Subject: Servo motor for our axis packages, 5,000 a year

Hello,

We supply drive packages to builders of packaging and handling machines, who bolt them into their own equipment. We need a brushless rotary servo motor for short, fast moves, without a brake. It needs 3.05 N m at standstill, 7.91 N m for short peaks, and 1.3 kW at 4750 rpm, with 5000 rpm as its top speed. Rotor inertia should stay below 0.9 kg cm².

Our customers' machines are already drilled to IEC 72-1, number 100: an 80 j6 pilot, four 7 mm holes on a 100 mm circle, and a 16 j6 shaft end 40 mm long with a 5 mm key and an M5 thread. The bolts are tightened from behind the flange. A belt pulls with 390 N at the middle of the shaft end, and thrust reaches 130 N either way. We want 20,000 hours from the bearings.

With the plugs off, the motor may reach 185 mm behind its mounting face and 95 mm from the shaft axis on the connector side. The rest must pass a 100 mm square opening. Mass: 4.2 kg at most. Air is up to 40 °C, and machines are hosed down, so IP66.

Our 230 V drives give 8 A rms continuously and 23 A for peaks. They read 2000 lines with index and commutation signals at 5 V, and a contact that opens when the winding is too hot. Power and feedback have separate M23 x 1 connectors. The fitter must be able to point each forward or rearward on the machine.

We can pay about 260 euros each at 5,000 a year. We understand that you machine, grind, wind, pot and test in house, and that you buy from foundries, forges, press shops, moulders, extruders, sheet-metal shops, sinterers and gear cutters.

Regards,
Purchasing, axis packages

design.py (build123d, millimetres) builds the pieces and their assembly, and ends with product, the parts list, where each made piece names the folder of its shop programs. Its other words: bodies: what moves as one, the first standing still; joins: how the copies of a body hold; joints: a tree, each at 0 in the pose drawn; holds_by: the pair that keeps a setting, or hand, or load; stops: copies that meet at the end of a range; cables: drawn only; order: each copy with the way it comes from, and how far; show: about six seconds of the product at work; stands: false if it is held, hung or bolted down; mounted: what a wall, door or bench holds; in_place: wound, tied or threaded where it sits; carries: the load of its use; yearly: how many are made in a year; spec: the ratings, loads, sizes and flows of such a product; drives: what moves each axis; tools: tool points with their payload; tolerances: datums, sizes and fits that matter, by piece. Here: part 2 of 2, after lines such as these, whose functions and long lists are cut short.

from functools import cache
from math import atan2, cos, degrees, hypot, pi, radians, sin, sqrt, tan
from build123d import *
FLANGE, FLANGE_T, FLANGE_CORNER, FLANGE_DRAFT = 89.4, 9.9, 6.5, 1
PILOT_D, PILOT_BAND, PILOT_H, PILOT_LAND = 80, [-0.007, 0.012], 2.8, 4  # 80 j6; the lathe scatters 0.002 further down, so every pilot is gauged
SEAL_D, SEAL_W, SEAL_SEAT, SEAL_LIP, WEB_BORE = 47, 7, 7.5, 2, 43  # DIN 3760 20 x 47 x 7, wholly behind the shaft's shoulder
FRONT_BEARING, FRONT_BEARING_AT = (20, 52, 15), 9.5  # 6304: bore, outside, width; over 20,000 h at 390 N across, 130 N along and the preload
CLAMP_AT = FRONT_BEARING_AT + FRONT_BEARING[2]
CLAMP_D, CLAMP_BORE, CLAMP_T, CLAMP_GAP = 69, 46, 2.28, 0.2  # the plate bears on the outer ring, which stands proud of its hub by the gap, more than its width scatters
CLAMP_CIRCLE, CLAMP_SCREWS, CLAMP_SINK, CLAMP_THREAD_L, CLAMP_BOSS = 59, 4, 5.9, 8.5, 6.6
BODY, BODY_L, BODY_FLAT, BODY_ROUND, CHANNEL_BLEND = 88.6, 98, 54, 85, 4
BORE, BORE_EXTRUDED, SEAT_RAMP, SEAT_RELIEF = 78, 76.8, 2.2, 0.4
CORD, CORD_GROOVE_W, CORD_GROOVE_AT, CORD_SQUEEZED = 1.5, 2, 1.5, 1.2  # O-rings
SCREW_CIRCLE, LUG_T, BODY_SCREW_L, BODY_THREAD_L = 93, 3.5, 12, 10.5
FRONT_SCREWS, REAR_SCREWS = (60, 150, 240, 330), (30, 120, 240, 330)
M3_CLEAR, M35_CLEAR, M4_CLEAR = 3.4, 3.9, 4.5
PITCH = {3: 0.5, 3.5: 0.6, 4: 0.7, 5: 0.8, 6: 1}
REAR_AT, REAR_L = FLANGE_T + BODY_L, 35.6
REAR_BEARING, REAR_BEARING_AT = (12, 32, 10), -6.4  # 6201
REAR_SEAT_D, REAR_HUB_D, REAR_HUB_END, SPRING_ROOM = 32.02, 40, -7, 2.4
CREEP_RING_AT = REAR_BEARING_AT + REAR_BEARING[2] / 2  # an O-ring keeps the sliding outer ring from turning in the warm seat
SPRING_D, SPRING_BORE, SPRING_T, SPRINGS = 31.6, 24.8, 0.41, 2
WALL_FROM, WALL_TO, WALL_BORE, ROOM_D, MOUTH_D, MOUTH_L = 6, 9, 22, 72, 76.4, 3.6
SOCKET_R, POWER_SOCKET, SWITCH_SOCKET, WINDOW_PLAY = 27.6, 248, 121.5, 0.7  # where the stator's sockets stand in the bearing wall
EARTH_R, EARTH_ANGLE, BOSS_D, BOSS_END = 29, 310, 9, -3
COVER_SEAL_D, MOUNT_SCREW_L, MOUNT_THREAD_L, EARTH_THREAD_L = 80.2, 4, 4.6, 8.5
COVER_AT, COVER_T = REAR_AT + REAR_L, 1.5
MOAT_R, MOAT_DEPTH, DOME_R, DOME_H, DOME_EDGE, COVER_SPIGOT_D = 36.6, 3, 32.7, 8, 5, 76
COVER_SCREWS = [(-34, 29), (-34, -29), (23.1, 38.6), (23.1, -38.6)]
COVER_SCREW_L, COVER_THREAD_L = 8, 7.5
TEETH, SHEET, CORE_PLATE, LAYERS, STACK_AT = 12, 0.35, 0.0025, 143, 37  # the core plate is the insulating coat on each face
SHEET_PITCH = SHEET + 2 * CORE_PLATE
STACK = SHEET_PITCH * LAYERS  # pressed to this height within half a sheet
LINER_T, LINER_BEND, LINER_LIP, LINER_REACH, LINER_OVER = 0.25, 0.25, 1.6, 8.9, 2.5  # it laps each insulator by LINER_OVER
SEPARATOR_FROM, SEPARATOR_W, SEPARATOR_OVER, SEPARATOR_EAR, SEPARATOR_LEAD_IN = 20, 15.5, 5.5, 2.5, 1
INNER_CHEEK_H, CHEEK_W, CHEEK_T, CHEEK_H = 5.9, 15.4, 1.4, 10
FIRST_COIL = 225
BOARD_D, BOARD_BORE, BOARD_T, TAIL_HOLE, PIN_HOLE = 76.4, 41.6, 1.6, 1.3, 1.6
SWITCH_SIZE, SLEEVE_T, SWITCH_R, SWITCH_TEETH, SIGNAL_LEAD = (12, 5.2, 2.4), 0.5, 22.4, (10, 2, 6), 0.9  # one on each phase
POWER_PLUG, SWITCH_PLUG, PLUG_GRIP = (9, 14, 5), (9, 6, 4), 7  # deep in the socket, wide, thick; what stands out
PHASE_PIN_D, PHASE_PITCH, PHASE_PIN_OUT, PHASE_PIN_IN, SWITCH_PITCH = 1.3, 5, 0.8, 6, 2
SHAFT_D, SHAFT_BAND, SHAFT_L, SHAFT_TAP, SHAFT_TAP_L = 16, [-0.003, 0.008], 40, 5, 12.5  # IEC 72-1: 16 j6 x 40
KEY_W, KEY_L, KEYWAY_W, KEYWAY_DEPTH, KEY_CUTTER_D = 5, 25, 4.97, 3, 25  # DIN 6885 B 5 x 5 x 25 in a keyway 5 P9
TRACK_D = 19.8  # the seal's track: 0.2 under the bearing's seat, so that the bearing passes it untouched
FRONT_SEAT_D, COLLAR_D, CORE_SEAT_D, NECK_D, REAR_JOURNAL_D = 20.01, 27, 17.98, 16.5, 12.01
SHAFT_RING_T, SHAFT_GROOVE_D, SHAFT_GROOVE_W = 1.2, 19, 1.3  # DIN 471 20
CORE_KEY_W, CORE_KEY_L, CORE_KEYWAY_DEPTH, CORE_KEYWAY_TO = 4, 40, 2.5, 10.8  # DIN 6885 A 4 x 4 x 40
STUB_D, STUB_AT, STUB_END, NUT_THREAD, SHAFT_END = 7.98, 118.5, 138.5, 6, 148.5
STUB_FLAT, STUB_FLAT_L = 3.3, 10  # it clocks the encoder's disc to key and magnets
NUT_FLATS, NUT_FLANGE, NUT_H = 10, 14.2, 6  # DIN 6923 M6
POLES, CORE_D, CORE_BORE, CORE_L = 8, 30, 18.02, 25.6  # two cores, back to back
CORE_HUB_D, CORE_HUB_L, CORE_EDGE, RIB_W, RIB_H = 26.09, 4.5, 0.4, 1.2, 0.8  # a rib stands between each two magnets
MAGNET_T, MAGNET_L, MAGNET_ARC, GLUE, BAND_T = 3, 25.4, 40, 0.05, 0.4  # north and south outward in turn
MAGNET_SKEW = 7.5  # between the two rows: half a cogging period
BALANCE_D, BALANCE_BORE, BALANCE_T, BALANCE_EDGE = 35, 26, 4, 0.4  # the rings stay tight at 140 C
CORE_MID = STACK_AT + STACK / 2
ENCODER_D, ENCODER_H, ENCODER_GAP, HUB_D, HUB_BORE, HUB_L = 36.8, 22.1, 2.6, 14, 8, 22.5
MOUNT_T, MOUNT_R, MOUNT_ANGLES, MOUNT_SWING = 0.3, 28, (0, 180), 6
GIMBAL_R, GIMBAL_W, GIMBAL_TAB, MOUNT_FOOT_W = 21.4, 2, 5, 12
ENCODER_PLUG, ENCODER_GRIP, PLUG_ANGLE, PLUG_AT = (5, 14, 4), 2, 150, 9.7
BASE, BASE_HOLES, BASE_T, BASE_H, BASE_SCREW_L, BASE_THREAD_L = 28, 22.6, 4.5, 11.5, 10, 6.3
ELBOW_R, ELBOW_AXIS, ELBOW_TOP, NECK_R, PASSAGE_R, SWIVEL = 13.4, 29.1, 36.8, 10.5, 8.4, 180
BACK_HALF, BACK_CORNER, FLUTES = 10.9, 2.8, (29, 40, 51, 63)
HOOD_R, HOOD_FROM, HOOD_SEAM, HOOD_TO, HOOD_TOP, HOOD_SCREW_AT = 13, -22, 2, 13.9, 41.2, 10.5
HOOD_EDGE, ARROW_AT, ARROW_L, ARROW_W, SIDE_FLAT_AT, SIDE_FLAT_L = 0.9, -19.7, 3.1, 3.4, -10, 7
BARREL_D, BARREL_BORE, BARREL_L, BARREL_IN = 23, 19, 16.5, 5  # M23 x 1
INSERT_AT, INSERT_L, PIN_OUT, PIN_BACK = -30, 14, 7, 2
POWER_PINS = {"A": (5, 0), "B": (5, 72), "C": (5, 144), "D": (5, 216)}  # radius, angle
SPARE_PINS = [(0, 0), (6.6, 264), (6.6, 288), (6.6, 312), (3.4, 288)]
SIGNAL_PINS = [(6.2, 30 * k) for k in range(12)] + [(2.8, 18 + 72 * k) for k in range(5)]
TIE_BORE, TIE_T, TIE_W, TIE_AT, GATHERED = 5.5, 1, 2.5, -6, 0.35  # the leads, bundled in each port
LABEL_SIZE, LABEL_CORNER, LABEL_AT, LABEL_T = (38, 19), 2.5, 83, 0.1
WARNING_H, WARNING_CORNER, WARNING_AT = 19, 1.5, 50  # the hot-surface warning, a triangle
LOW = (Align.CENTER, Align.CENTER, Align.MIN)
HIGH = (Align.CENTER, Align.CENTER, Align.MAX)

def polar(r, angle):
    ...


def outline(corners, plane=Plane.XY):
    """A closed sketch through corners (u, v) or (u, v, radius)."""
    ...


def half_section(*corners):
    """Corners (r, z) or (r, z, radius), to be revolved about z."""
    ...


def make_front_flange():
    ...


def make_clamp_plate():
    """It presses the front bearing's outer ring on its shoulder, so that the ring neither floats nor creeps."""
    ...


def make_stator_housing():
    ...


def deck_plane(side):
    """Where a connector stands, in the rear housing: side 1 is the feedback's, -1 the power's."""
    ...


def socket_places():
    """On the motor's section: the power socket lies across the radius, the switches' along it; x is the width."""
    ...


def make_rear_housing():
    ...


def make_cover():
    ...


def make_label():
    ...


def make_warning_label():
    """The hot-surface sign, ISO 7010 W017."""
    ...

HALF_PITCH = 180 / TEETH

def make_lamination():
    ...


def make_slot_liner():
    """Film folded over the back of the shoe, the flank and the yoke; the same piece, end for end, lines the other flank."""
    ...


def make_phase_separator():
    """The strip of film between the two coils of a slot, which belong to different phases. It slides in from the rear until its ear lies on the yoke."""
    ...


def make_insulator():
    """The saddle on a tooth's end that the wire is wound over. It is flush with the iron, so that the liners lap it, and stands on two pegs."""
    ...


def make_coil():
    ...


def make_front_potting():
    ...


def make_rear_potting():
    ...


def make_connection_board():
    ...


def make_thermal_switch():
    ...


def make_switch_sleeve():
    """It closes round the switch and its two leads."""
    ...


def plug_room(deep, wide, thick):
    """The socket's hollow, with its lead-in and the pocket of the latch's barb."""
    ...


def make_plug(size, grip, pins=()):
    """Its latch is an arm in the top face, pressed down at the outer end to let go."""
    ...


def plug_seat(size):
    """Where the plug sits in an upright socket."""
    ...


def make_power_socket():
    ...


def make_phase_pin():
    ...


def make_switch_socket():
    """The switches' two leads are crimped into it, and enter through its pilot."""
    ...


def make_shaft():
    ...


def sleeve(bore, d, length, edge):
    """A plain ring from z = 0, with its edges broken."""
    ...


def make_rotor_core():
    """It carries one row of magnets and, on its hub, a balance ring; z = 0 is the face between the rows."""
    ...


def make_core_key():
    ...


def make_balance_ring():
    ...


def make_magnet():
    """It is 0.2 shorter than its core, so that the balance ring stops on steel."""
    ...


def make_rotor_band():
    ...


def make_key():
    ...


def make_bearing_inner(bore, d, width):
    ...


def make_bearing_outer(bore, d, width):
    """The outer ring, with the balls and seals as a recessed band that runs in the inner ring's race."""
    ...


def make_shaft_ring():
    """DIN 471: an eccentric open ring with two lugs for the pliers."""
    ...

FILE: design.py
def make_wave_spring():
    """Three waves. Two lie nested, drawn 0.1 into each seat, and press with 175 N: more than the rated thrust, so that the front bearing stays loaded."""
    rise, steps = SPRING_ROOM + 0.2 - SPRINGS * SPRING_T, 36  # each stands 3.2 high when free
    wave = lambda r: Edge.make_spline([Vector(*polar(r, 360 * k / steps), rise * (1 + sin(6 * pi * k / steps)) / 2) for k in range(steps)], periodic=True)
    with BuildPart() as spring:
        add(Solid.extrude(Face.make_surface_from_curves(wave(SPRING_BORE / 2), wave(SPRING_D / 2)), Vector(0, 0, SPRING_T)))
    return spring.part


def make_o_ring(bore):
    with BuildPart() as ring:
        Torus((bore + CORD) / 2, CORD / 2)
    return ring.part


def make_shaft_seal():
    """Lip seal to DIN 3760, its open side toward the shaft's end."""
    lip, r = TRACK_D / 2 - 0.15, SEAL_D / 2
    with BuildPart() as seal:
        revolve(half_section((r, 0), (r, SEAL_W - 0.6), (r - 0.6, SEAL_W), (lip + 1.5, SEAL_W), (lip, SEAL_LIP), (lip + 1, SEAL_LIP - 1),
                             (lip + 3, SEAL_LIP - 1), (lip + 3, SEAL_W - 1.6), (r - 1.8, SEAL_W - 1.6), (r - 1.8, 0)), Axis.Z)
    return seal.part


def recess_outline(kind, size):
    with BuildSketch() as sketch:
        if kind == "hexagon":
            RegularPolygon(size / 2, 6, major_radius=False)
        elif kind == "cross":
            Rectangle(size, size / 4)
            Rectangle(size / 4, size)
            RegularPolygon(size / 3, 4)
        else:
            Circle(size / 2)
            with PolarLocations(0.56 * size, 6):
                Circle(0.2 * size, mode=Mode.SUBTRACT)
    return sketch.sketch


def screw(d, length, head, top, kind, size, depth):
    """A screw that bears on z = 0; head: its corners (r, z) from the shank up."""
    with BuildPart() as part:
        revolve(half_section((0, -length), (0.4 * d, -length), (d / 2, 0.1 * d - length), *head, (0, top)), Axis.Z)
        extrude(Plane.XY.offset(top) * recess_outline(kind, size), -depth, mode=Mode.SUBTRACT)
    return part.part


def make_socket_screw(length):
    """ISO 4762 M4."""
    return screw(4, length, [(2, 0), (3.5, 0), (3.5, 3.6), (3.1, 4)], 4, "hexagon", 3, 2.2)


def make_pan_screw(d, length):
    r, top = {3: (2.8, 2.4), 3.5: (3.5, 2.6)}[d]
    return screw(d, length, [(d / 2, 0), (r, 0), (r, 0.55 * top), (0.7 * r, 0.86 * top), (0.4 * r, top)], top, "cross", 1.1 * r, 0.6 * top)


def make_sunk_screw():
    """ISO 14581 M3 x 10."""
    return screw(3, 10, [(1.5, -1.5), (2.8, -0.2), (2.8, 0)], 0, "six-lobe", 2.8, 1)


def make_nut():
    with BuildPart() as nut:
        extrude(recess_outline("hexagon", NUT_FLATS), NUT_H)
        revolve(half_section((0, 0), (NUT_FLANGE / 2, 0), (NUT_FLANGE / 2, 1.1), (NUT_FLATS / 2 - 0.2, 2), (0, 2)), Axis.Z)
        Hole(NUT_THREAD / 2)
    return nut.part


LUG_SHEET, LUG_REACH, LUG_BARREL = 0.8, 9, 4
LOCK_BORE, LOCK_D, LOCK_T = 4.3, 8, 0.5  # DIN 6797 A 4.3


def make_lock_washer():
    with BuildPart() as washer:
        with BuildSketch():
            Circle(LOCK_D / 2)
            Circle(LOCK_BORE / 2, mode=Mode.SUBTRACT)
            with PolarLocations(LOCK_D / 2, 8):
                Rectangle(1.8, 1.2, mode=Mode.SUBTRACT)
        extrude(amount=LOCK_T)
    return washer.part


def make_earth_lug():
    """Ring terminal; its barrel points along +x."""
    with BuildPart() as lug:
        with BuildSketch():
            Circle(4)
            Rectangle(LUG_REACH, 3, align=(Align.MIN, Align.CENTER))
            Circle(2.15, mode=Mode.SUBTRACT)
        extrude(amount=LUG_SHEET)
        with Locations(Pos(LUG_REACH, 0, LUG_BARREL / 2 + 0.1) * Rot(Y=90)):
            Cylinder(LUG_BARREL / 2, 4.5, align=HIGH)
            Cylinder(1.1, 4.5, align=HIGH, mode=Mode.SUBTRACT)
    return lug.part


def make_cable_tie():
    with BuildPart() as tie:
        Cylinder(TIE_BORE / 2 + TIE_T, TIE_W)
        with Locations((TIE_BORE / 2 + 0.3, 0)):
            Box(3.6, 4, TIE_W + 1.8, align=(Align.MIN, Align.CENTER, Align.CENTER))
        Hole(TIE_BORE / 2)
    return tie.part


# ================================================================ encoder: z = 0 is the floor of its room
def make_encoder_body():
    with BuildPart() as body:
        with Locations((0, 0, ENCODER_GAP)):
            Cylinder(ENCODER_D / 2, ENCODER_H, align=LOW)
        chamfer(body.edges().group_by(Axis.Z)[-1], 1)
        with Locations(Rot(Z=PLUG_ANGLE) * Pos(ENCODER_D / 2 - ENCODER_PLUG[0], 0, PLUG_AT)):  # the socket
            add(plug_room(*ENCODER_PLUG), mode=Mode.SUBTRACT)
        Hole(HUB_D / 2 + 0.05)
        with Locations((0, 0, STUB_AT - REAR_AT - WALL_TO + HUB_L - 1)):
            Cylinder(HUB_D / 2 + 2, ENCODER_H, align=LOW, mode=Mode.SUBTRACT)
    return body.part


def make_encoder_hub():
    """Its bore has a flat, which lies on the shaft's."""
    tube = sleeve(HUB_BORE, HUB_D, HUB_L, 0.3)
    with BuildPart() as hub:
        add(tube)
        with Locations((0, STUB_FLAT + 0.01, STUB_END - STUB_FLAT_L - STUB_AT + 1)):
            Box(HUB_BORE - 2, 1.5, STUB_FLAT_L - 1, align=(Align.CENTER, Align.MIN, Align.MIN))
    return hub.part


def make_encoder_mount():
    """The flexing plate, a gimbal: the body hangs on two tabs of a thin ring, and the ring on two feet a quarter turn on.
    Its four arms, 28 long, give about 2 N/mm along the shaft and hold the body against turning. The feet are slotted, to align commutation."""
    under, knee, rim = ENCODER_GAP - MOUNT_T, GIMBAL_R + GIMBAL_W, ENCODER_D / 2 - 1
    foot = [(knee, ENCODER_GAP), (knee, 0), (MOUNT_R + 3.5, 0), (MOUNT_R + 3.5, MOUNT_T), (knee + MOUNT_T, MOUNT_T), (knee + MOUNT_T, ENCODER_GAP)]
    with BuildPart() as mount:
        with BuildSketch(Plane.XY.offset(under)):
            Circle(GIMBAL_R + GIMBAL_W / 2)
            Circle(GIMBAL_R - GIMBAL_W / 2, mode=Mode.SUBTRACT)
            Circle(rim)
            for angle in MOUNT_ANGLES:
                for turn, near, far in ((90, rim - 1, GIMBAL_R), (0, GIMBAL_R, knee)):
                    with Locations(Rot(Z=angle + turn) * Pos((near + far) / 2)):
                        Rectangle(far - near, GIMBAL_TAB)
            Circle(HUB_D / 2 + 4, mode=Mode.SUBTRACT)
        extrude(amount=MOUNT_T)
        for angle in MOUNT_ANGLES:
            extrude(outline(foot, Plane.XZ.rotated((0, 0, angle))), MOUNT_FOOT_W / 2, both=True)
            with BuildSketch():
                SlotArc(Edge.make_circle(MOUNT_R, start_angle=angle - MOUNT_SWING, end_angle=angle + MOUNT_SWING), M3_CLEAR)
            extrude(amount=MOUNT_T, mode=Mode.SUBTRACT)
    return mount.part


# ================================================================ connectors
STOP_W, STOP_R, STOP_H = 3, 12.2, 2.5  # the swivel's stop
NECK_GROOVE_R, C_RING_AT, C_RING_T, C_RING_R, SWIVEL_SEAL_AT = 9.35, 3, 1, 11.2, 6.5
ALONG_BARREL = Plane((0, 0, ELBOW_AXIS), x_dir=(0, 1, 0), z_dir=(1, 0, 0))


def make_connector_base():
    with BuildPart() as base:
        with BuildSketch():
            RectangleRounded(BASE, BASE, 2.5)
        extrude(amount=BASE_H)
        revolve(half_section((0, 0), (19.5, 0), (19.5, BASE_T), (ELBOW_R + 0.3, BASE_H), (0, BASE_H)), Axis.Z, mode=Mode.INTERSECT)
        with Locations((0, 0, BASE_T)):
            with GridLocations(BASE_HOLES, BASE_HOLES, 2, 2):
                Cone(3, 3.1, BASE_H, align=LOW, mode=Mode.SUBTRACT)
                Hole(M3_CLEAR / 2 - 0.1)
        revolve(half_section((0, 0), (13.3, 0), (13.3, CORD_SQUEEZED), (C_RING_R + 0.2, CORD_SQUEEZED), (C_RING_R + 0.2, C_RING_AT + C_RING_T),
                             (NECK_R + 0.05, C_RING_AT + C_RING_T), (NECK_R + 0.05, BASE_H), (0, BASE_H)), Axis.Z, mode=Mode.SUBTRACT)
        with BuildSketch(Plane.XY.offset(BASE_H)):  # the track of the elbow's stop
            with Locations((0, -STOP_W / 2)):
                Rectangle(BASE, BASE, align=(Align.CENTER, Align.MIN))
            Circle(STOP_R + 0.1, mode=Mode.INTERSECT)
        extrude(amount=-STOP_H - 0.1, mode=Mode.SUBTRACT)
    return base.part


def hood_side():
    """The hood's share, seen from the side: it meets the elbow in a mitre and roofs its back."""
    crotch = ELBOW_AXIS - BASE / 2
    return outline([(HOOD_FROM, crotch), (-BASE / 2, crotch), (HOOD_SEAM, ELBOW_AXIS + HOOD_SEAM), (HOOD_SEAM + 1.5, ELBOW_TOP, 2), (HOOD_TO + 1, ELBOW_TOP),
                    (HOOD_TO + 1, HOOD_TOP - HOOD_EDGE - 1), (HOOD_TO - HOOD_EDGE, HOOD_TOP), (HOOD_FROM, HOOD_TOP)], Plane.XZ)


@cache
def hood_outside():
    with BuildPart() as hood:
        with Locations(ALONG_BARREL):
            add(revolve(half_section((0, HOOD_FROM), (HOOD_R - 1.5, HOOD_FROM), (HOOD_R, HOOD_FROM + 4.5, 5), (HOOD_R, HOOD_TO + 1), (0, HOOD_TO + 1)), Axis.Z, mode=Mode.PRIVATE))
        extrude(hood_side(), BASE, both=True, mode=Mode.INTERSECT)
        plan = [(HOOD_FROM, HOOD_R + 1), (-16, HOOD_R + 1), (-9, HOOD_R - 0.5), (2, HOOD_R - 0.5), (6, BACK_HALF + 0.2), (HOOD_TO, BACK_HALF + 0.2, BACK_CORNER + 1.6)]
        extrude(outline(plan + [(c[0], -c[1], *c[2:]) for c in plan[::-1]]), HOOD_TOP, mode=Mode.INTERSECT)
    return hood.part


def elbow_passage():
    with BuildPart() as passage:
        with Locations(ALONG_BARREL.offset(6)):
            Cylinder(BARREL_BORE / 2, BASE + 10, align=HIGH)
    return passage.part


def make_connector_elbow():
    passage, rear = elbow_passage(), ELBOW_R + 0.1
    back = [(0, BACK_HALF), (rear - 1.3 * BACK_CORNER, BACK_HALF), (rear - 0.6, BACK_HALF - BACK_CORNER), (rear + 0.1, 0, 45)]
    with BuildPart() as elbow:
        extrude(outline(back + [(x, -y) for x, y in back[-2::-1]]), ELBOW_TOP)
        revolve(half_section((0, BASE_H), (ELBOW_R - 0.1, BASE_H), (17, 22.5), (17, ELBOW_TOP), (0, ELBOW_TOP)), Axis.Z, mode=Mode.INTERSECT)
        revolve(half_section((0, 1.5), (NECK_R - 0.5, 1.5), (NECK_R, 2), (NECK_R, BASE_H), (ELBOW_R, BASE_H), (ELBOW_R, 26), (HOOD_R - 0.8, ELBOW_AXIS + 3),
                             (BACK_HALF + 0.3, ELBOW_TOP), (0, ELBOW_TOP)), Axis.Z)
        for low, high in ((C_RING_AT, C_RING_AT + C_RING_T), (SWIVEL_SEAL_AT - 1, SWIVEL_SEAL_AT + 1)):
            revolve(half_section((NECK_GROOVE_R, low), (NECK_R + 1, low), (NECK_R + 1, high), (NECK_GROOVE_R, high)), Axis.Z, mode=Mode.SUBTRACT)
        with Locations((-STOP_R + 1, 0, BASE_H)):
            Box(2, STOP_W, STOP_H, align=HIGH)
        extrude(hood_side(), BASE, both=True, mode=Mode.SUBTRACT)
        add(passage, mode=Mode.SUBTRACT)
        Cylinder(PASSAGE_R, ELBOW_AXIS - 2, align=LOW, mode=Mode.SUBTRACT)
        with Locations((HOOD_SCREW_AT, 0, ELBOW_TOP)):
            Hole(1.5, 6.5)
    return elbow.part


def make_connector_hood():
    hood, passage = hood_outside(), elbow_passage()
    with BuildPart() as shell:
        add(hood)
        add(passage, mode=Mode.SUBTRACT)
        Cylinder(PASSAGE_R, ELBOW_AXIS - 2, align=LOW, mode=Mode.SUBTRACT)
        with Locations(ALONG_BARREL.offset(HOOD_FROM)):
            Cylinder(BARREL_D / 2 - 1, BARREL_IN, align=LOW, mode=Mode.SUBTRACT)
            with Locations(*[Pos(*polar(HOOD_R, 90 + way * angle), 5.5) for way in (1, -1) for angle in FLUTES]):  # grip flutes
                Cylinder(0.25, 24.5, align=LOW, mode=Mode.SUBTRACT)
        tip, tails, half = ARROW_AT, ARROW_AT + ARROW_L, ARROW_W / 2  # the arrow that the plug's own is lined up with
        extrude(outline([(tip, 0), (tails, half), (tails, half - 0.5), (tip + 0.9, 0), (tails, 0.5 - half), (tails, -half)], Plane.XY.offset(HOOD_TOP - 0.3)), 1, mode=Mode.SUBTRACT)
        for side in (1, -1):  # a shallow flat on each side
            with BuildSketch(Plane.XZ.offset(side * (HOOD_R - 0.7))):
                with Locations((SIDE_FLAT_AT, ELBOW_AXIS)):
                    RectangleRounded(SIDE_FLAT_L, SIDE_FLAT_L - 1, 1.5)
            extrude(amount=side * 2, mode=Mode.SUBTRACT)
        with Locations((HOOD_SCREW_AT, 0, HOOD_TOP - 0.2)):
            CounterSinkHole(1.6, 2.9, 6, 90)
            Cylinder(2.9, 1, align=LOW, mode=Mode.SUBTRACT)
    return shell.part


def make_c_ring():
    with BuildPart() as ring:
        revolve(half_section((NECK_GROOVE_R + 0.6, 0), (C_RING_R - 0.5, 0), (C_RING_R, 0.5), (C_RING_R, C_RING_T), (NECK_GROOVE_R + 0.6, C_RING_T)), Axis.Z, 335)
    return ring.part


def make_barrel(nose):
    """The M23 x 1 barrel from its mouth at z = 0: a smooth nose, the thread with its bayonet flats, the O-ring's land."""
    r, land = BARREL_D / 2, BARREL_L - 5.5
    thread = [corner for k in range(nose, int(land) + 1) for corner in ((r - 0.12, k), (r, k + 0.5))]
    with BuildPart() as barrel:
        revolve(half_section((BARREL_BORE / 2, 0), (r - 0.9, 0), (r - 0.5, 0.4), (r - 0.5, nose - 0.4), *thread, (r - 0.5, land + 0.9), (r - 0.5, land + 3), (r, land + 3), (r, BARREL_L),
                             (r - 1, BARREL_L), (r - 1, BARREL_L + BARREL_IN), (BARREL_BORE / 2, BARREL_L + BARREL_IN)), Axis.Z)
        with Locations(*[Rot(Z=angle) * Pos(r + 0.7) for angle in (0, 45, 135, 180, 225, 315)]):
            Box(2, 6, land + 0.9, align=LOW, mode=Mode.SUBTRACT)
    return barrel.part


def make_insert(pins):
    with BuildPart() as insert:
        with BuildSketch():
            Circle(BARREL_BORE / 2)
            for d, places in pins:
                with Locations(*[polar(*p) for p in places]):
                    Circle(d / 2, mode=Mode.SUBTRACT)
            with Locations((0, BARREL_BORE / 2)):  # the plug's key way
                Rectangle(2, 2, mode=Mode.SUBTRACT)
        extrude(amount=INSERT_L)
    return insert.part


def make_pin(d):
    with BuildPart() as pin:
        revolve(half_section((0, -PIN_OUT), (d / 4, -PIN_OUT), (d / 2, d / 2 - PIN_OUT), (d / 2, INSERT_L), (d / 2 + 0.4, INSERT_L),
                             (d / 2 + 0.4, INSERT_L + PIN_BACK), (0, INSERT_L + PIN_BACK)), Axis.Z)
    return pin.part


# ================================================================ places
HEIGHT = FLANGE / 2
FLIP = Rot(Y=180)


def at(x, angle=0):
    """On the motor's axis, x behind the mounting face."""
    return Plane((x, 0, HEIGHT), x_dir=(0, 1, 0), z_dir=(1, 0, 0)).location * Rot(Z=angle)


def tooth(k, z=0):
    return at(STACK_AT + z, FIRST_COIL - 90 + k * 360 / TEETH)


def core(row):
    """Row 0 is the front one: the same core, turned over."""
    return at(CORE_MID) * (FLIP if row == 0 else Pos())


def pole(row, k):
    """The middle of a magnet."""
    return core(row) * Rot(Z=k * 360 / POLES + MAGNET_SKEW / 2)


def switch_at(k):
    return tooth(k, STACK + INNER_CHEEK_H + SLEEVE_T + SWITCH_SIZE[2] / 2) * Pos(0, SWITCH_R)


def deck(side):
    return at(REAR_AT) * deck_plane(side).location


def in_barrel(side, x):
    return deck(side) * ALONG_BARREL.offset(x).location


SIDES = (1, -1)  # feedback above, power below
FLOOR_AT = REAR_AT + WALL_TO
MOUTH = HOOD_FROM - BARREL_L
BOARD_TOP = STACK_AT + STACK + CHEEK_H + BOARD_T
AT_POWER_SOCKET, AT_SWITCH_SOCKET = (at(BOARD_TOP) * place for place, _ in socket_places())
AT_POWER_PLUG, AT_SWITCH_PLUG = AT_POWER_SOCKET * plug_seat(POWER_PLUG), AT_SWITCH_SOCKET * plug_seat(SWITCH_PLUG)
AT_ENCODER_PLUG = at(FLOOR_AT + PLUG_AT, PLUG_ANGLE) * Pos(ENCODER_D / 2 - ENCODER_PLUG[0])
AT_EARTH_LUG = at(FLOOR_AT, EARTH_ANGLE) * Pos(EARTH_R) * Rot(Z=-92)

if __name__ == "__main__":
    lamination, liner, insulator, coil, magnet = make_lamination(), make_slot_liner(), make_insulator(), make_coil(), make_magnet()
    balance_ring, housing_screw, joint_ring = make_balance_ring(), make_socket_screw(BODY_SCREW_L), make_o_ring(BORE - 2 * CORD_SQUEEZED)
    cover_screw, base_screw, mount_screw = make_pan_screw(3.5, COVER_SCREW_L), make_pan_screw(3, BASE_SCREW_L), make_pan_screw(3, MOUNT_SCREW_L)
    base, elbow, hood, sunk_screw = make_connector_base(), make_connector_elbow(), make_connector_hood(), make_sunk_screw()
    base_seal, barrel_ring, power_pin, signal_pin = make_o_ring(23), make_o_ring(22), make_pin(2), make_pin(1)
    c_ring, swivel_seal, cable_tie, wave_spring = make_c_ring(), make_o_ring(2 * NECK_GROOVE_R), make_cable_tie(), make_wave_spring()
    separator, rotor_core, switch, switch_sleeve, phase_pin = make_phase_separator(), make_rotor_core(), make_thermal_switch(), make_switch_sleeve(), make_phase_pin()
    groove = CORD_GROOVE_AT + CORD_GROOVE_W / 2
    assembly = Compound(children=[
        at(FLANGE_T) * make_stator_housing(),  # Stator housing-1
        at(0) * make_front_flange(),  # Front flange-1
        at(REAR_AT) * make_rear_housing(),  # Rear housing-1
        at(COVER_AT) * make_cover(),  # Cover-1
        Pos(LABEL_AT, 0, HEIGHT + BODY / 2) * make_label(),  # Label-1
        Pos(WARNING_AT, 0, HEIGHT + BODY / 2) * make_warning_label(),  # Warning label-1
        *[at(FLANGE_T - LUG_T, a) * Pos(SCREW_CIRCLE / 2) * FLIP * housing_screw for a in FRONT_SCREWS],  # Housing screw
        *[at(REAR_AT + LUG_T, a) * Pos(SCREW_CIRCLE / 2) * housing_screw for a in REAR_SCREWS],  # Housing screw
        *[at(COVER_AT + COVER_T) * Pos(x, y) * cover_screw for x, y in COVER_SCREWS],  # Cover screw
        *[at(x) * joint_ring for x in (FLANGE_T + groove, REAR_AT - groove)],  # Joint O-ring
        at(COVER_AT - CORD_SQUEEZED / 2) * make_o_ring(COVER_SPIGOT_D - 0.2),  # Cover O-ring-1
        at(SEAL_SEAT - SEAL_W) * make_shaft_seal(),  # Shaft seal-1
        *[tooth(k, CORE_PLATE + n * SHEET_PITCH) * lamination for k in range(TEETH) for n in range(LAYERS)],  # Lamination
        *[place * liner for k in range(TEETH) for place in (tooth(k, -LINER_OVER), tooth(k, STACK + LINER_OVER) * FLIP)],  # Slot liner
        *[place * insulator for k in range(TEETH) for place in (tooth(k) * FLIP, tooth(k, STACK))],  # Insulator
        *[tooth(k) * coil for k in range(TEETH)],  # Coil
        *[tooth(k, -SEPARATOR_OVER) * Rot(Z=90 + HALF_PITCH) * Pos(SEPARATOR_FROM, LINER_T / 2) * Rot(X=90) * separator for k in range(TEETH)],  # Phase separator
        tooth(0) * FLIP * make_front_potting(),  # Front potting-1
        tooth(0, STACK) * make_rear_potting(),  # Rear potting-1
        tooth(0, STACK + CHEEK_H) * make_connection_board(),  # Connection board-1
        *[switch_at(k) * switch for k in SWITCH_TEETH],  # Thermal switch
        *[switch_at(k) * switch_sleeve for k in SWITCH_TEETH],  # Switch sleeve
        AT_SWITCH_SOCKET * make_switch_socket(),  # Switch socket-1
        AT_SWITCH_PLUG * make_plug(SWITCH_PLUG, PLUG_GRIP),  # Switch plug-1
        AT_POWER_SOCKET * make_power_socket(),  # Power socket-1
        *[AT_POWER_SOCKET * Pos(k * PHASE_PITCH) * phase_pin for k in (-1, 0, 1)],  # Phase pin
        AT_POWER_PLUG * make_plug(POWER_PLUG, PLUG_GRIP, (-PHASE_PITCH, 0, PHASE_PITCH)),  # Power plug-1
        at(0) * make_shaft(),  # Shaft-1
        at(-SHAFT_L) * Pos(SHAFT_D / 2 - KEYWAY_DEPTH) * make_key(),  # Key-1
        at(CORE_MID) * Pos(0, CORE_SEAT_D / 2 - CORE_KEYWAY_DEPTH) * make_core_key(),  # Core key-1
        *[core(row) * rotor_core for row in (0, 1)],  # Rotor core
        *[core(row) * Pos(Z=CORE_L) * balance_ring for row in (0, 1)],  # Balance ring
        *[pole(row, k) * Rot(Z=-MAGNET_ARC / 2) * magnet for row in (0, 1) for k in range(POLES)],  # Magnet
        at(CORE_MID - MAGNET_L) * make_rotor_band(),  # Rotor band-1
        at(FRONT_BEARING_AT) * make_bearing_inner(*FRONT_BEARING),  # Front bearing inner-1
        at(FRONT_BEARING_AT) * make_bearing_outer(*FRONT_BEARING),  # Front bearing outer-1
        at(REAR_AT + REAR_BEARING_AT) * make_bearing_inner(*REAR_BEARING),  # Rear bearing inner-1
        at(REAR_AT + REAR_BEARING_AT) * make_bearing_outer(*REAR_BEARING),  # Rear bearing outer-1
        at(CLAMP_AT) * make_clamp_plate(),  # Clamp plate-1
        *[at(CLAMP_AT + CLAMP_T + 0.05, k * 360 / CLAMP_SCREWS) * Pos(CLAMP_CIRCLE / 2) * sunk_screw for k in range(CLAMP_SCREWS)],  # Clamp screw
        at(FRONT_BEARING_AT - SHAFT_RING_T) * make_shaft_ring(),  # Shaft ring-1
        at(REAR_AT + CREEP_RING_AT) * make_o_ring(REAR_BEARING[1] + CORD_SQUEEZED - CORD),  # Bearing O-ring-1
        *[at(REAR_AT + WALL_FROM - SPRING_ROOM - 0.1 + k * SPRING_T) * wave_spring for k in range(SPRINGS)],  # Wave spring
        at(FLOOR_AT) * make_encoder_body(),  # Encoder body-1
        at(FLOOR_AT) * make_encoder_mount(),  # Encoder mount-1
        at(STUB_AT) * make_encoder_hub(),  # Encoder hub-1
        AT_ENCODER_PLUG * make_plug(ENCODER_PLUG, ENCODER_GRIP),  # Encoder plug-1
        at(STUB_AT + HUB_L) * make_nut(),  # Encoder nut-1
        *[at(FLOOR_AT + MOUNT_T, a) * Pos(MOUNT_R) * mount_screw for a in MOUNT_ANGLES],  # Encoder screw
        AT_EARTH_LUG * make_earth_lug(),  # Earth lug-1
        at(FLOOR_AT + LUG_SHEET, EARTH_ANGLE) * Pos(EARTH_R) * make_lock_washer(),  # Earth washer-1
        at(FLOOR_AT + LUG_SHEET + LOCK_T, EARTH_ANGLE) * Pos(EARTH_R) * make_socket_screw(8),  # Earth screw-1
        *[deck(s) * Pos(Z=TIE_AT) * cable_tie for s in SIDES],  # Cable tie
        *[deck(s) * Rot(Z=90 - 90 * s) * base for s in SIDES],  # Connector base
        *[deck(s) * Pos(Z=CORD_SQUEEZED / 2) * base_seal for s in SIDES],  # Base O-ring
        *[deck(s) * spot * Pos(Z=BASE_T) * base_screw for s in SIDES for spot in GridLocations(BASE_HOLES, BASE_HOLES, 2, 2).locations],  # Base screw
        *[deck(s) * elbow for s in SIDES],  # Connector elbow
        *[deck(s) * Pos(Z=C_RING_AT) * c_ring for s in SIDES],  # Swivel ring
        *[deck(s) * Pos(Z=SWIVEL_SEAL_AT) * swivel_seal for s in SIDES],  # Swivel O-ring
        *[deck(s) * hood for s in SIDES],  # Connector hood
        *[deck(s) * Pos(HOOD_SCREW_AT, 0, HOOD_TOP - 0.1) * sunk_screw for s in SIDES],  # Hood screw
        in_barrel(1, MOUTH) * make_barrel(5),  # Feedback barrel-1
        in_barrel(-1, MOUTH) * make_barrel(1),  # Power barrel-1
        *[in_barrel(s, HOOD_FROM - 3.5) * barrel_ring for s in SIDES],  # Barrel O-ring
        in_barrel(1, INSERT_AT) * make_insert([(1, SIGNAL_PINS)]),  # Feedback insert-1
        in_barrel(-1, INSERT_AT) * make_insert([(2, POWER_PINS.values()), (1, SPARE_PINS)]),  # Power insert-1
        *[in_barrel(-1, INSERT_AT) * Pos(*polar(*p)) * power_pin for p in POWER_PINS.values()],  # Power pin
        *[in_barrel(s, INSERT_AT) * Pos(*polar(*p)) * signal_pin for s, pins in ((1, SIGNAL_PINS), (-1, SPARE_PINS)) for p in pins],  # Signal pin
    ])


def copies(name, first, last=None, step=1):
    """Names of copies first to last, or of the first so many."""
    return [f"{name}-{k}" for k in (range(first, last + 1, step) if last else range(1, first + 1))]


def point(place, x=0, y=0, z=0):
    return [round(v, 2) for v in (place * Pos(x, y, z)).position]


def way(place, x=0, y=0, z=0):
    return [round(v, 3) for v in ((place * Pos(x, y, z)).position - place.position).normalized()]


def stop(body, place, at_point, heading):
    return [body, point(place, *at_point), way(place, *heading)]

def through_elbow(side, pin):
    """A lead's way through the tie in its port, up the swivel and into the back of its pin."""
    body = "feedback elbow" if side > 0 else "power elbow"
    y, z = polar(*pin)
    tied = [stop("frame", deck(side), (GATHERED * z, GATHERED * y, TIE_AT + end * TIE_W / 2), (0, 0, 1)) for end in (-1, 1)]
    return [*tied, stop(body, deck(side), (0.8 * z, 0.8 * y, 16), (0, 0, 1)),
            stop(body, in_barrel(side, INSERT_AT), (y, z, INSERT_L + PIN_BACK), (0, 0, -1))]


def round_the_room(x, r, angle, turning):
    """A point of a lead that runs round the motor's axis."""
    return stop("frame", at(x, angle), (r, 0, 0), (0, turning, 0))


def phase_lead(k, pin):
    """From the power plug in a bow, which is its slack for plugging, to the port."""
    back = stop("frame", AT_POWER_PLUG, (POWER_PLUG[0] + PLUG_GRIP, (k - 1) * PHASE_PITCH, 0), (1, 0, 0))
    return [back, *through_elbow(-1, POWER_PINS[pin])]


def earth_lead():
    """It passes outside the power plug."""
    return [stop("frame", AT_EARTH_LUG, (LUG_REACH, 0, LUG_BARREL / 2 + 0.1), (1, 0, 0)), round_the_room(FLOOR_AT + 5, ROOM_D / 2 - 3, POWER_SOCKET + 12, -1),
            *through_elbow(-1, POWER_PINS["D"])]


def encoder_lead(k, pin):
    return [stop("frame", AT_ENCODER_PLUG, (ENCODER_PLUG[0] + ENCODER_GRIP, 1.2 * (k - 5), 0), (1, 0, 0)), *through_elbow(1, SIGNAL_PINS[pin - 1])]


def switch_lead(end, pin):
    back = stop("frame", AT_SWITCH_PLUG, (SWITCH_PLUG[0] + PLUG_GRIP, end * SWITCH_PITCH / 2, 0), (1, 0, 0))
    return [back, *through_elbow(1, SIGNAL_PINS[pin - 1])]


def switch_loop():
    """The four leads in the potting: from the socket through the three switches in series, and back."""
    level, half = STACK_AT + STACK + INNER_CHEEK_H + SLEEVE_T + SWITCH_SIZE[2] / 2, SWITCH_SIZE[0] / 2
    ends = [[stop("frame", switch_at(k), (x, 0, 0), (-1, 0, 0)) for x in (half, -half)] for k in SWITCH_TEETH]
    between = lambda k, steps: [round_the_room(level, SWITCH_R + 1.2, FIRST_COIL + (k + step) * 360 / TEETH, 1) for step in steps]
    socket = lambda end: stop("frame", AT_SWITCH_SOCKET, (end * SWITCH_PITCH / 2, 0, 0.4 - BOARD_T), (0, 0, end))
    links = [[ends[n][1], *between(SWITCH_TEETH[n], (1, 2, 3)), ends[n + 1][0]] for n in (0, 1)]
    return [[socket(-1), *between(SWITCH_TEETH[0], (-1,)), ends[0][0]], *links, [ends[2][1], *between(SWITCH_TEETH[2], (1, 2)), socket(1)]]


BLACK = "#2e2e32 paint"
CONNECTOR = "M23 swivelling right-angle receptacle, 630 V 30 A power or 17-pole signal, with friction swivel"
BEARING_6304 = "sealed deep-groove ball bearing 6304-2RS C3 20x52x15, polyurea grease and seals for 150 C"
BEARING_6201 = "sealed deep-groove ball bearing 6201-2RS C3 12x32x10, polyurea grease and seals for 150 C"
SWITCHES = "triple bimetal thermal switch 140 C, normally closed, 250 V 2 A, in sleeves for reinforced insulation (4 kV), with double-insulated leads"
POWER_HEADER = "keyed upright board socket, 3 poles at 5 mm, 600 V 16 A, 150 C"
RESIN = "heat-conducting epoxy potting resin, class H"
ENCODER = "incremental encoder 2000 lines with index and commutation, 5 V 100 mA"
STALL_TORQUE, PEAK_TORQUE, RADIAL_LOAD, AXIAL_LOAD = 3.05, 7.91, 390, 130  # N m and N
FRONT, REAR, UP = [-1, 0, 0], [1, 0, 0], [0, 0, 1]
OUT = [0, -1, 0]


def made(folder, material, finish, **more):
    return {"folder": folder, "material": material, "finish": finish, **more}


def bought(name, material, finish, **more):
    return {"bought": name, "material": material, "finish": finish, **more}


def male(d, start, end):
    return [{"male": True, "d": d, "pitch": PITCH[d], "from": [0, 0, start], "to": [0, 0, end]}]


def put(names, side, travel):
    return {"put": [names] if isinstance(names, str) else names, "from": side, "travel": travel}


def connector_parts(n):
    barrel, insert, pins = (("Feedback barrel-1", "Feedback insert-1", copies("Signal pin", len(SIGNAL_PINS))),
                            ("Power barrel-1", "Power insert-1", copies("Power pin", 4) + copies("Signal pin", len(SIGNAL_PINS) + 1, len(SIGNAL_PINS) + len(SPARE_PINS))))[n - 1]
    return [f"Connector hood-{n}", barrel, insert, *pins, f"Barrel O-ring-{n}"]


def lam(k, n):
    return f"Lamination-{k * LAYERS + n + 1}"


MAGNETS = copies("Magnet", 2 * POLES)
ROTOR = ["Shaft-1", "Key-1", "Core key-1", *copies("Rotor core", 2), *copies("Balance ring", 2), *MAGNETS, "Rotor band-1", "Front bearing inner-1",
         "Rear bearing inner-1", "Shaft ring-1", "Encoder hub-1", "Encoder nut-1"]

product = {
    "name": "Brushless servo motor, 100 mm flange, 3.05 N m",
    "yearly": 5000,
    "pieces": {
        # Only the outside is painted: fits, joint faces, threads and the earth lug's seat stay bare
        "Stator housing": made("stator_housing", "aluminium 6063-T6", BLACK),
        "Front flange": made("front_flange", "aluminium A356", BLACK),
        "Rear housing": made("rear_housing", "aluminium A356", BLACK),
        "Cover": made("cover", "aluminium A380", BLACK),
        "Label": made("label", "PET", "white plastic"),
        "Warning label": made("warning_label", "PET", "#f5c400 plastic"),
        "Clamp plate": made("clamp_plate", "steel DC01", "zinc steel"),
        "Lamination": made("lamination", "electrical steel M270-35A", "steel"),
        "Slot liner": made("slot_liner", "PEN", "#efe6c8 plastic"),
        "Phase separator": made("phase_separator", "PEN", "#efe6c8 plastic"),
        "Insulator": made("insulator", "PPS-GF40", "#c9b48a plastic"),
        "Coil": made("coil", "copper", "copper", flexible=True),  # enamelled wire, grade 2, class 200
        "Connection board": made("connection_board", "FR4", "green plastic"),
        "Shaft": made("shaft", "steel C45", "steel"),
        "Rotor core": made("rotor_core", "sintered steel", "steel"),
        "Balance ring": made("balance_ring", "aluminium 6061-T6", "aluminium"),
        # One pour under vacuum fills the slots and the turns too, and carries their heat to the housing; only its two end rings are drawn
        "Front potting": bought(RESIN, "epoxy", "#8a4a22 plastic", grams=25),
        "Rear potting": bought(RESIN, "epoxy", "#8a4a22 plastic", grams=27),
        "Thermal switch": bought(SWITCHES, "steel", "steel", grams=0.8),
        "Switch sleeve": bought(SWITCHES, "polyester and aramid", "white plastic", grams=0.3),
        "Switch socket": bought("keyed wire socket, 2 poles, crimped", "PBT-GF30 V0", "white plastic", grams=1),
        "Switch plug": bought("keyed, latching wire plug, 2 poles", "PA66", "white plastic", grams=0.6),
        "Power socket": bought(POWER_HEADER, "PBT-GF30 V0", "black plastic", grams=2),
        "Phase pin": bought(POWER_HEADER, "brass", "tin", grams=0.2),
        "Power plug": bought("keyed, latching wire plug, 3 poles at 5 mm, 600 V 16 A, 150 C", "PA66", "black plastic", grams=2),
        "Magnet": bought("NdFeB arc magnet N45SH 25.4 x 3", "NdFeB", "nickel", grams=6.6),
        "Rotor band": bought("aramid roving with epoxy", "aramid", "#d9b53c plastic", grams=3, flexible=True),
        "Key": bought("parallel key DIN 6885 B 5x5x25", "steel C45", "steel", grams=5),
        "Core key": bought("parallel key DIN 6885 A 4x4x40", "steel C45", "steel", grams=5),
        # Motor bearings: the C3 clearance leaves play once the inner rings are pressed on and run warmer than the outer ones
        "Front bearing inner": bought(BEARING_6304, "steel", "steel", grams=42),
        "Front bearing outer": bought(BEARING_6304, "steel", "steel", grams=103),
        "Rear bearing inner": bought(BEARING_6201, "steel", "steel", grams=11),
        "Rear bearing outer": bought(BEARING_6201, "steel", "steel", grams=26),
        "Shaft ring": bought("retaining ring DIN 471 20x1.2", "spring steel", "blackened steel", flexible=True),
        "Wave spring": bought("wave spring washer 31.6 x 24.8 x 0.41, three waves, 3.2 free, 88 N at 2", "spring steel", "blackened steel", flexible=True),
        "Shaft seal": bought("radial shaft seal DIN 3760 20x47x7", "rubber NBR", "black rubber", grams=14),
        "Joint O-ring": bought("ORING 75x1.5", "rubber FKM", "black rubber"),  # stretched 0.8% onto its groove
        "Cover O-ring": bought("ORING 75x1.5", "rubber FKM", "black rubber"),  # stretched 1% onto the cover's spigot, where it stays
        "Bearing O-ring": bought("ORING 31.5x1.5", "rubber FKM", "black rubber"),
        "Base O-ring": bought("ORING 23x1.5", "rubber FKM", "black rubber"),
        "Barrel O-ring": bought("ORING 22x1.5", "rubber FKM", "black rubber"),
        # Housing, clamp, cover, base and encoder screws go in with thread lock, and so does the encoder's nut, at 3 N m.
        "Housing screw": {"bought": "ISO4762 M4x12", "finish": "blackened steel"},
        "Cover screw": bought("pan head screw ISO 7045 M3.5x8", "steel", "blackened steel", threads=male(3.5, 0, -COVER_SCREW_L)),
        "Base screw": bought("pan head screw ISO 7045 M3x10", "steel", "blackened steel", threads=male(3, 0, -BASE_SCREW_L)),
        "Hood screw": bought("six-lobe countersunk screw ISO 14581 M3x10", "steel", "blackened steel", threads=male(3, -1.5, -10)),
        "Clamp screw": bought("six-lobe countersunk screw ISO 14581 M3x10", "steel", "blackened steel", threads=male(3, -1.5, -10)),
        "Encoder screw": {"bought": "ISO7045 M3x4"},
        "Earth screw": {"bought": "ISO4762 M4x8"},
        "Earth washer": bought("toothed lock washer DIN 6797 A 4.3", "spring steel", "zinc steel"),
        "Earth lug": bought("ring terminal M4 for AWG 16", "copper", "tin"),
        "Cable tie": bought("cable tie 2.5 x 100, heat-stabilised", "PA66", "white plastic", flexible=True),
        "Encoder nut": bought("serrated flange nut DIN 6923 M6", "steel", "zinc steel",
                              threads=[{"male": False, "d": NUT_THREAD, "pitch": PITCH[NUT_THREAD], "from": [0, 0, 0], "to": [0, 0, NUT_H]}]),
        "Encoder body": bought(ENCODER, "aluminium", "aluminium", grams=30),
        "Encoder hub": bought(ENCODER, "brass", "brass", grams=13),
        "Encoder mount": bought(ENCODER, "stainless spring steel 301", "steel", grams=2),
        "Encoder plug": bought("keyed, latching wire-to-board plug, 11 poles", "PA66", "white plastic", grams=1),
        "Connector base": bought(CONNECTOR, "zinc", BLACK, grams=22),
        "Connector elbow": bought(CONNECTOR, "zinc", BLACK, grams=40,
                                  threads=[{"male": False, "d": 3, "pitch": 0.5, "from": [HOOD_SCREW_AT, 0, ELBOW_TOP], "to": [HOOD_SCREW_AT, 0, ELBOW_TOP - 6.5]}]),
        "Swivel ring": bought(CONNECTOR, "spring steel", "steel", grams=0.6, flexible=True),
        "Swivel O-ring": bought(CONNECTOR, "rubber FKM", "black rubber", grams=0.2),
        "Connector hood": bought(CONNECTOR, "zinc", BLACK, grams=35),
        "Feedback barrel": bought(CONNECTOR, "brass", "nickel", grams=17),
        "Power barrel": bought(CONNECTOR, "brass", "nickel", grams=18),
        "Feedback insert": bought(CONNECTOR, "PBT-GF30", "#d8d8d0 plastic", grams=5),
        "Power insert": bought(CONNECTOR, "PBT-GF30", "#d8d8d0 plastic", grams=5),
        "Power pin": bought(CONNECTOR, "brass", "gold", grams=0.7),
        "Signal pin": bought(CONNECTOR, "brass", "gold", grams=0.2),
    },
    "bodies": {
        "frame": ["Stator housing-1"],
        "rotor": ROTOR,
        "feedback elbow": ["Connector elbow-1", "Swivel ring-1", "Swivel O-ring-1", "Hood screw-1", *connector_parts(1)],
        "power elbow": ["Connector elbow-2", "Swivel ring-2", "Swivel O-ring-2", "Hood screw-2", *connector_parts(2)],
    },
    "joins": [
        *[[lam(k, n), lam(k, n + 1), "glue"] for k in range(TEETH) for n in range(LAYERS - 1)],  # bonding varnish, baked under pressure
        # The teeth lock into each other by their keyholes; the ring is drawn tight round a mandrel, with adhesive wicked into the joints, and stays on it until the housing is on
        # The whole ring of teeth is shrunk into the housing, 0.08 tight, on retaining adhesive; with the resin round the housing's rib, that carries the torque when it is hot
        *[[lam(k, LAYERS // 2), "Stator housing-1", "glue"] for k in range(TEETH)],
        *[[f"Coil-{k + 1}", "Connection board-1", "solder"] for k in range(TEETH)],
        *[[potting, "Stator housing-1", "glue"] for potting in ("Front potting-1", "Rear potting-1")],
        *[[name, "Connection board-1", "solder"] for name in copies("Phase pin", 3)],
        ["Switch socket-1", "Connection board-1", "glue"],
        *[[name, "Rear potting-1", "glue"] for name in (*copies("Switch sleeve", 3), *copies("Phase separator", TEETH))],
        ["Label-1", "Stator housing-1", "glue"],
        ["Warning label-1", "Stator housing-1", "glue"],
        ["Shaft seal-1", "Front flange-1", "press"],
        *[[name, "Shaft-1", "press"] for name in ("Front bearing inner-1", "Rear bearing inner-1")],
        *[[name, "Shaft-1", "glue"] for name in copies("Rotor core", 2)],  # slid on over the key, up to the collar, with retaining adhesive
        *[[f"Balance ring-{n}", f"Rotor core-{n}", "press"] for n in (1, 2)],
        ["Key-1", "Shaft-1", "press"],  # tight between the keyway's two flanks, not all round
        *[[name, f"Rotor core-{n // POLES + 1}", "glue"] for n, name in enumerate(MAGNETS)],
        *[["Rotor band-1", name, "glue"] for name in MAGNETS],
        ["Encoder plug-1", "Encoder body-1", "snap"], ["Power plug-1", "Power socket-1", "snap"], ["Switch plug-1", "Switch socket-1", "snap"],
    ],
    "joints": [
        {"name": "shaft", "type": "hinge", "on": "frame", "moves": "rotor", "at": point(at(FRONT_BEARING_AT)), "axis": REAR},
        *[{"name": f"{kind} swivel", "type": "hinge", "on": "frame", "moves": f"{kind} elbow", "at": point(deck(side)), "axis": [0, side, 0], "range": [0, SWIVEL],
           "holds_by": [f"Connector base-{n}", f"Connector elbow-{n}"]} for n, side, kind in ((1, 1, "feedback"), (2, -1, "power"))],
    ],
    "stops": [{"joint": f"{kind} swivel", "at": angle, "between": [f"Connector elbow-{n}", f"Connector base-{n}"]} for n, kind in ((1, "feedback"), (2, "power")) for angle in (0, SWIVEL)],
    # All twelve coils work on all sixteen magnets. 3.05 N m holds at stall and falls to 2.6 at 4750 rpm
    "drives": [{"joint": "shaft", "by": ["Coil-1", "Magnet-1"], "rated": STALL_TORQUE, "peak": PEAK_TORQUE, "speed": 30000, "brake": False}],
    "tools": [{"on": "Shaft-1", "at": point(at(-SHAFT_L / 2)), "payload_kg": 40}],
    # The drive stands in a cabinet of its own and holds the fuses and the stop button's safe torque off; all leads end at the two receptacles.
    # Power rail: the drive's three-phase bridge, 230 V, 6.4 A rms at stall, 29.5 A crest at peak torque, on power pins A, B, C (30 A);
    #   brown, black and blue AWG 16 ETFE leads to the power plug; its socket stands on the connection board, which joins four coils a phase in star.
    #   Pins F and G stay free: no brake.
    # Earth: power pin D, by an AWG 16 lead to its own lug, toothed washer and screw on the rear housing.
    # Encoder rail: the drive's 5 V, 100 mA, on feedback pins 9 and 10. A, B and index go in pairs to its counter on pins 1 to 6,
    #   commutation to its Hall inputs on 15 to 17; eleven grey 0.14 mm2 leads from the encoder's plug.
    # Thermal switches: the drive's 24 V, 10 mA thermostat input on feedback pins 13 and 14, by two white leads to the switch plug;
    #   from its socket, three switches in series, one on each phase. Any that opens stops the bridge.
    "cables": [
        *[{"d": 2, "finish": f"{colour} plastic", "through": phase_lead(k, pin)} for k, (pin, colour) in enumerate((("A", "brown"), ("B", "black"), ("C", "blue")))],
        {"d": 2, "finish": "green plastic", "through": earth_lead()},
        *[{"d": SIGNAL_LEAD, "finish": "grey plastic", "through": encoder_lead(k, pin)} for k, pin in enumerate((1, 2, 3, 4, 5, 6, 9, 10, 15, 16, 17))],
        *[{"d": SIGNAL_LEAD, "finish": "white plastic", "through": switch_lead(end, pin)} for end, pin in ((-1, 13), (1, 14))],
        *[{"d": SIGNAL_LEAD, "finish": "white plastic", "through": lead} for lead in switch_loop()],
    ],
    "order": [
        *[step for k in range(TEETH) for step in (
            {"group": f"tooth {k + 1}", "steps": [
                *[put(lam(k, n), REAR, 2) for n in range(LAYERS)],
                put(f"Insulator-{2 * k + 1}", FRONT, 5), put(f"Insulator-{2 * k + 2}", REAR, 5),
                put(f"Slot liner-{2 * k + 1}", way(tooth(k), 1), 10), put(f"Slot liner-{2 * k + 2}", way(tooth(k), -1), 10),
                {"put": [f"Coil-{k + 1}"], "in_place": "wound"}]},
            put(f"@tooth {k + 1}", REAR, 80))],
        put("Stator housing-1", FRONT, 90),  # heated, over the ring on its mandrel; its rib goes between two insulators
        # Once cool, the work stands on the potting mandrel, rear end up, until the resin has set
        put(copies("Phase separator", TEETH), REAR, 80),
        *[put([f"Thermal switch-{n}", f"Switch sleeve-{n}"], REAR, 20) for n in (1, 2, 3)],  # laid on the end turns, where the board shuts them in
        {"group": "board", "steps": [{"put": ["Connection board-1"]}, put(["Power socket-1", *copies("Phase pin", 3)], REAR, 5), put("Switch socket-1", REAR, 5)]},
        put("@board", REAR, 15),
        {"put": ["Front potting-1", "Rear potting-1"], "in_place": "poured"},
        {"group": "rotor", "steps": [  # the magnets are magnetised after banding and balancing
            {"put": ["Shaft-1"]}, put("Core key-1", UP, 6),
            *[step for n in (1, 2) for step in (
                {"group": f"core {n}", "steps": [{"put": [f"Rotor core-{n}"]}, put(f"Balance ring-{n}", way(core(n - 1), z=1), 6)]},
                put(f"@core {n}", REAR, 120))],
            *[put(name, way(pole(*divmod(n, POLES)), 1), 8) for n, name in enumerate(MAGNETS)],
            {"put": ["Rotor band-1"], "in_place": "wound"},
            put(["Rear bearing inner-1", "Rear bearing outer-1"], REAR, 50)]},
        {"group": "front end", "steps": [
            {"put": ["Front flange-1"]}, put(["Front bearing inner-1", "Front bearing outer-1"], REAR, 20),
            put("Clamp plate-1", REAR, 5), put(copies("Clamp screw", CLAMP_SCREWS), REAR, 12), put("Joint O-ring-1", REAR, 18),
            put("@rotor", REAR, 70), put("Shaft ring-1", FRONT, 52), put("Shaft seal-1", FRONT, 50)]},
        put("@front end", FRONT, 145),  # on a guide, which keeps the magnets off the bore
        put(copies("Housing screw", 4), FRONT, 15),
        {"group": "rear end", "steps": [{"put": ["Rear housing-1"]}, put("Wave spring-2", FRONT, 15), put("Wave spring-1", FRONT, 15),
                                        put("Bearing O-ring-1", FRONT, 10), put("Joint O-ring-2", FRONT, 8)]},
        put("@rear end", REAR, 50),  # over the two sockets; no lead is threaded
        put(copies("Housing screw", 5, 8), REAR, 45),
        put(["Encoder body-1", "Encoder hub-1", "Encoder mount-1"], REAR, 35), put("Encoder nut-1", REAR, 10),
        put(copies("Encoder screw", 2), REAR, 38),  # tightened once the body is turned to match the generated voltage
        {"put": copies("Cable tie", 2), "in_place": "tied"},
        # Each receptacle comes whole, as a harness that ends in its plugs and the earth lug; these go in through the port, and the elbow is swivelled aside to reach its screws
        *[step for n in (1, 2) for step in (
            {"group": f"connector foot {n}", "steps": [{"put": [f"Connector base-{n}"]}, put(f"Base O-ring-{n}", [0, 1, 0], 4)]},
            put(f"@connector foot {n}", OUT, 10), put(copies("Base screw", 4 * n - 3, 4 * n), OUT, 20))],
        *[step for n in (1, 2) for step in (
            {"group": f"elbow {n}", "steps": [{"put": [f"Connector elbow-{n}"]}, put(f"Swivel O-ring-{n}", [0, 1, 0], 8), put(f"Swivel ring-{n}", [0, 1, 0], 5)]},
            put(f"@elbow {n}", OUT, 14))],
        *[step for n in (1, 2) for step in (
            {"group": f"connector head {n}", "steps": [{"put": connector_parts(n)[:-1]}, put(f"Barrel O-ring-{n}", FRONT, 16)]},
            put(f"@connector head {n}", FRONT, 30), put(f"Hood screw-{n}", OUT, 12))],
        put("Earth lug-1", REAR, 35), put("Earth washer-1", REAR, 35), put("Earth screw-1", REAR, 40),
        put(["Power plug-1", "Switch plug-1"], REAR, 38),
        {"put": ["Encoder plug-1"], "path": [[6 * v for v in way(AT_ENCODER_PLUG, 1)], [25, 0, 0]]},
        {"group": "cover", "steps": [{"put": ["Cover-1"]}, put("Cover O-ring-1", FRONT, 8)]},
        put("@cover", REAR, 10), put(copies("Cover screw", 4), REAR, 12),
        put("Key-1", [0, 1, 0], 6), put("Label-1", UP, 5), put("Warning label-1", UP, 5),
    ],
    "show": [
        {"move": {"feedback swivel": 90, "power swivel": 25}, "seconds": 0.8},
        {"move": {"feedback swivel": 0, "power swivel": 0}, "seconds": 0.8},
        {"move": {"shaft": 90}, "seconds": 0.5}, {"move": {"shaft": 180}, "seconds": 0.5}, {"move": {"shaft": -180}, "seconds": 0.9},
        {"move": {"shaft": 1440}, "seconds": 2.5, "steady": True},
    ],
    "carries": [{"on": ["Shaft-1"], "newtons": RADIAL_LOAD}],
    "tolerances": {  # the two faces that the machine fits, and the balance rings' press fit
        "Front flange": {"features": [{"at": [PILOT_D / 2, 0, -PILOT_H / 2], "size": PILOT_BAND}]},
        "Shaft": {"features": [{"at": [-SHAFT_D / 2, 0, -SHAFT_L / 2], "size": SHAFT_BAND}]},
        "Rotor core": {"features": [{"at": [CORE_HUB_D / 2, 0, CORE_L + BALANCE_T / 2], "size": "h7"}]},
        "Balance ring": {"features": [{"at": [BALANCE_BORE / 2, 0, BALANCE_T / 2], "size": "H7"}]},
    },
    "stands": False,
    "mounted": ["Front flange-1"],
    "spec": {"grams": 3700, "size": [191.5, 130.6, 89.4], "volts": 230, "watts": 1300, "ip": 66, "mates": [["Front flange-1", "PCD 100"]],
             "loads": [{"joint": "shaft", "newton_metres": PEAK_TORQUE}, {"on": "Shaft-1", "newtons": RADIAL_LOAD, "way": [0, 0, -1], "at": point(at(-SHAFT_L / 2))},
                       {"on": "Shaft-1", "newtons": AXIAL_LOAD, "way": REAR, "at": point(at(-SHAFT_L))}]},
}
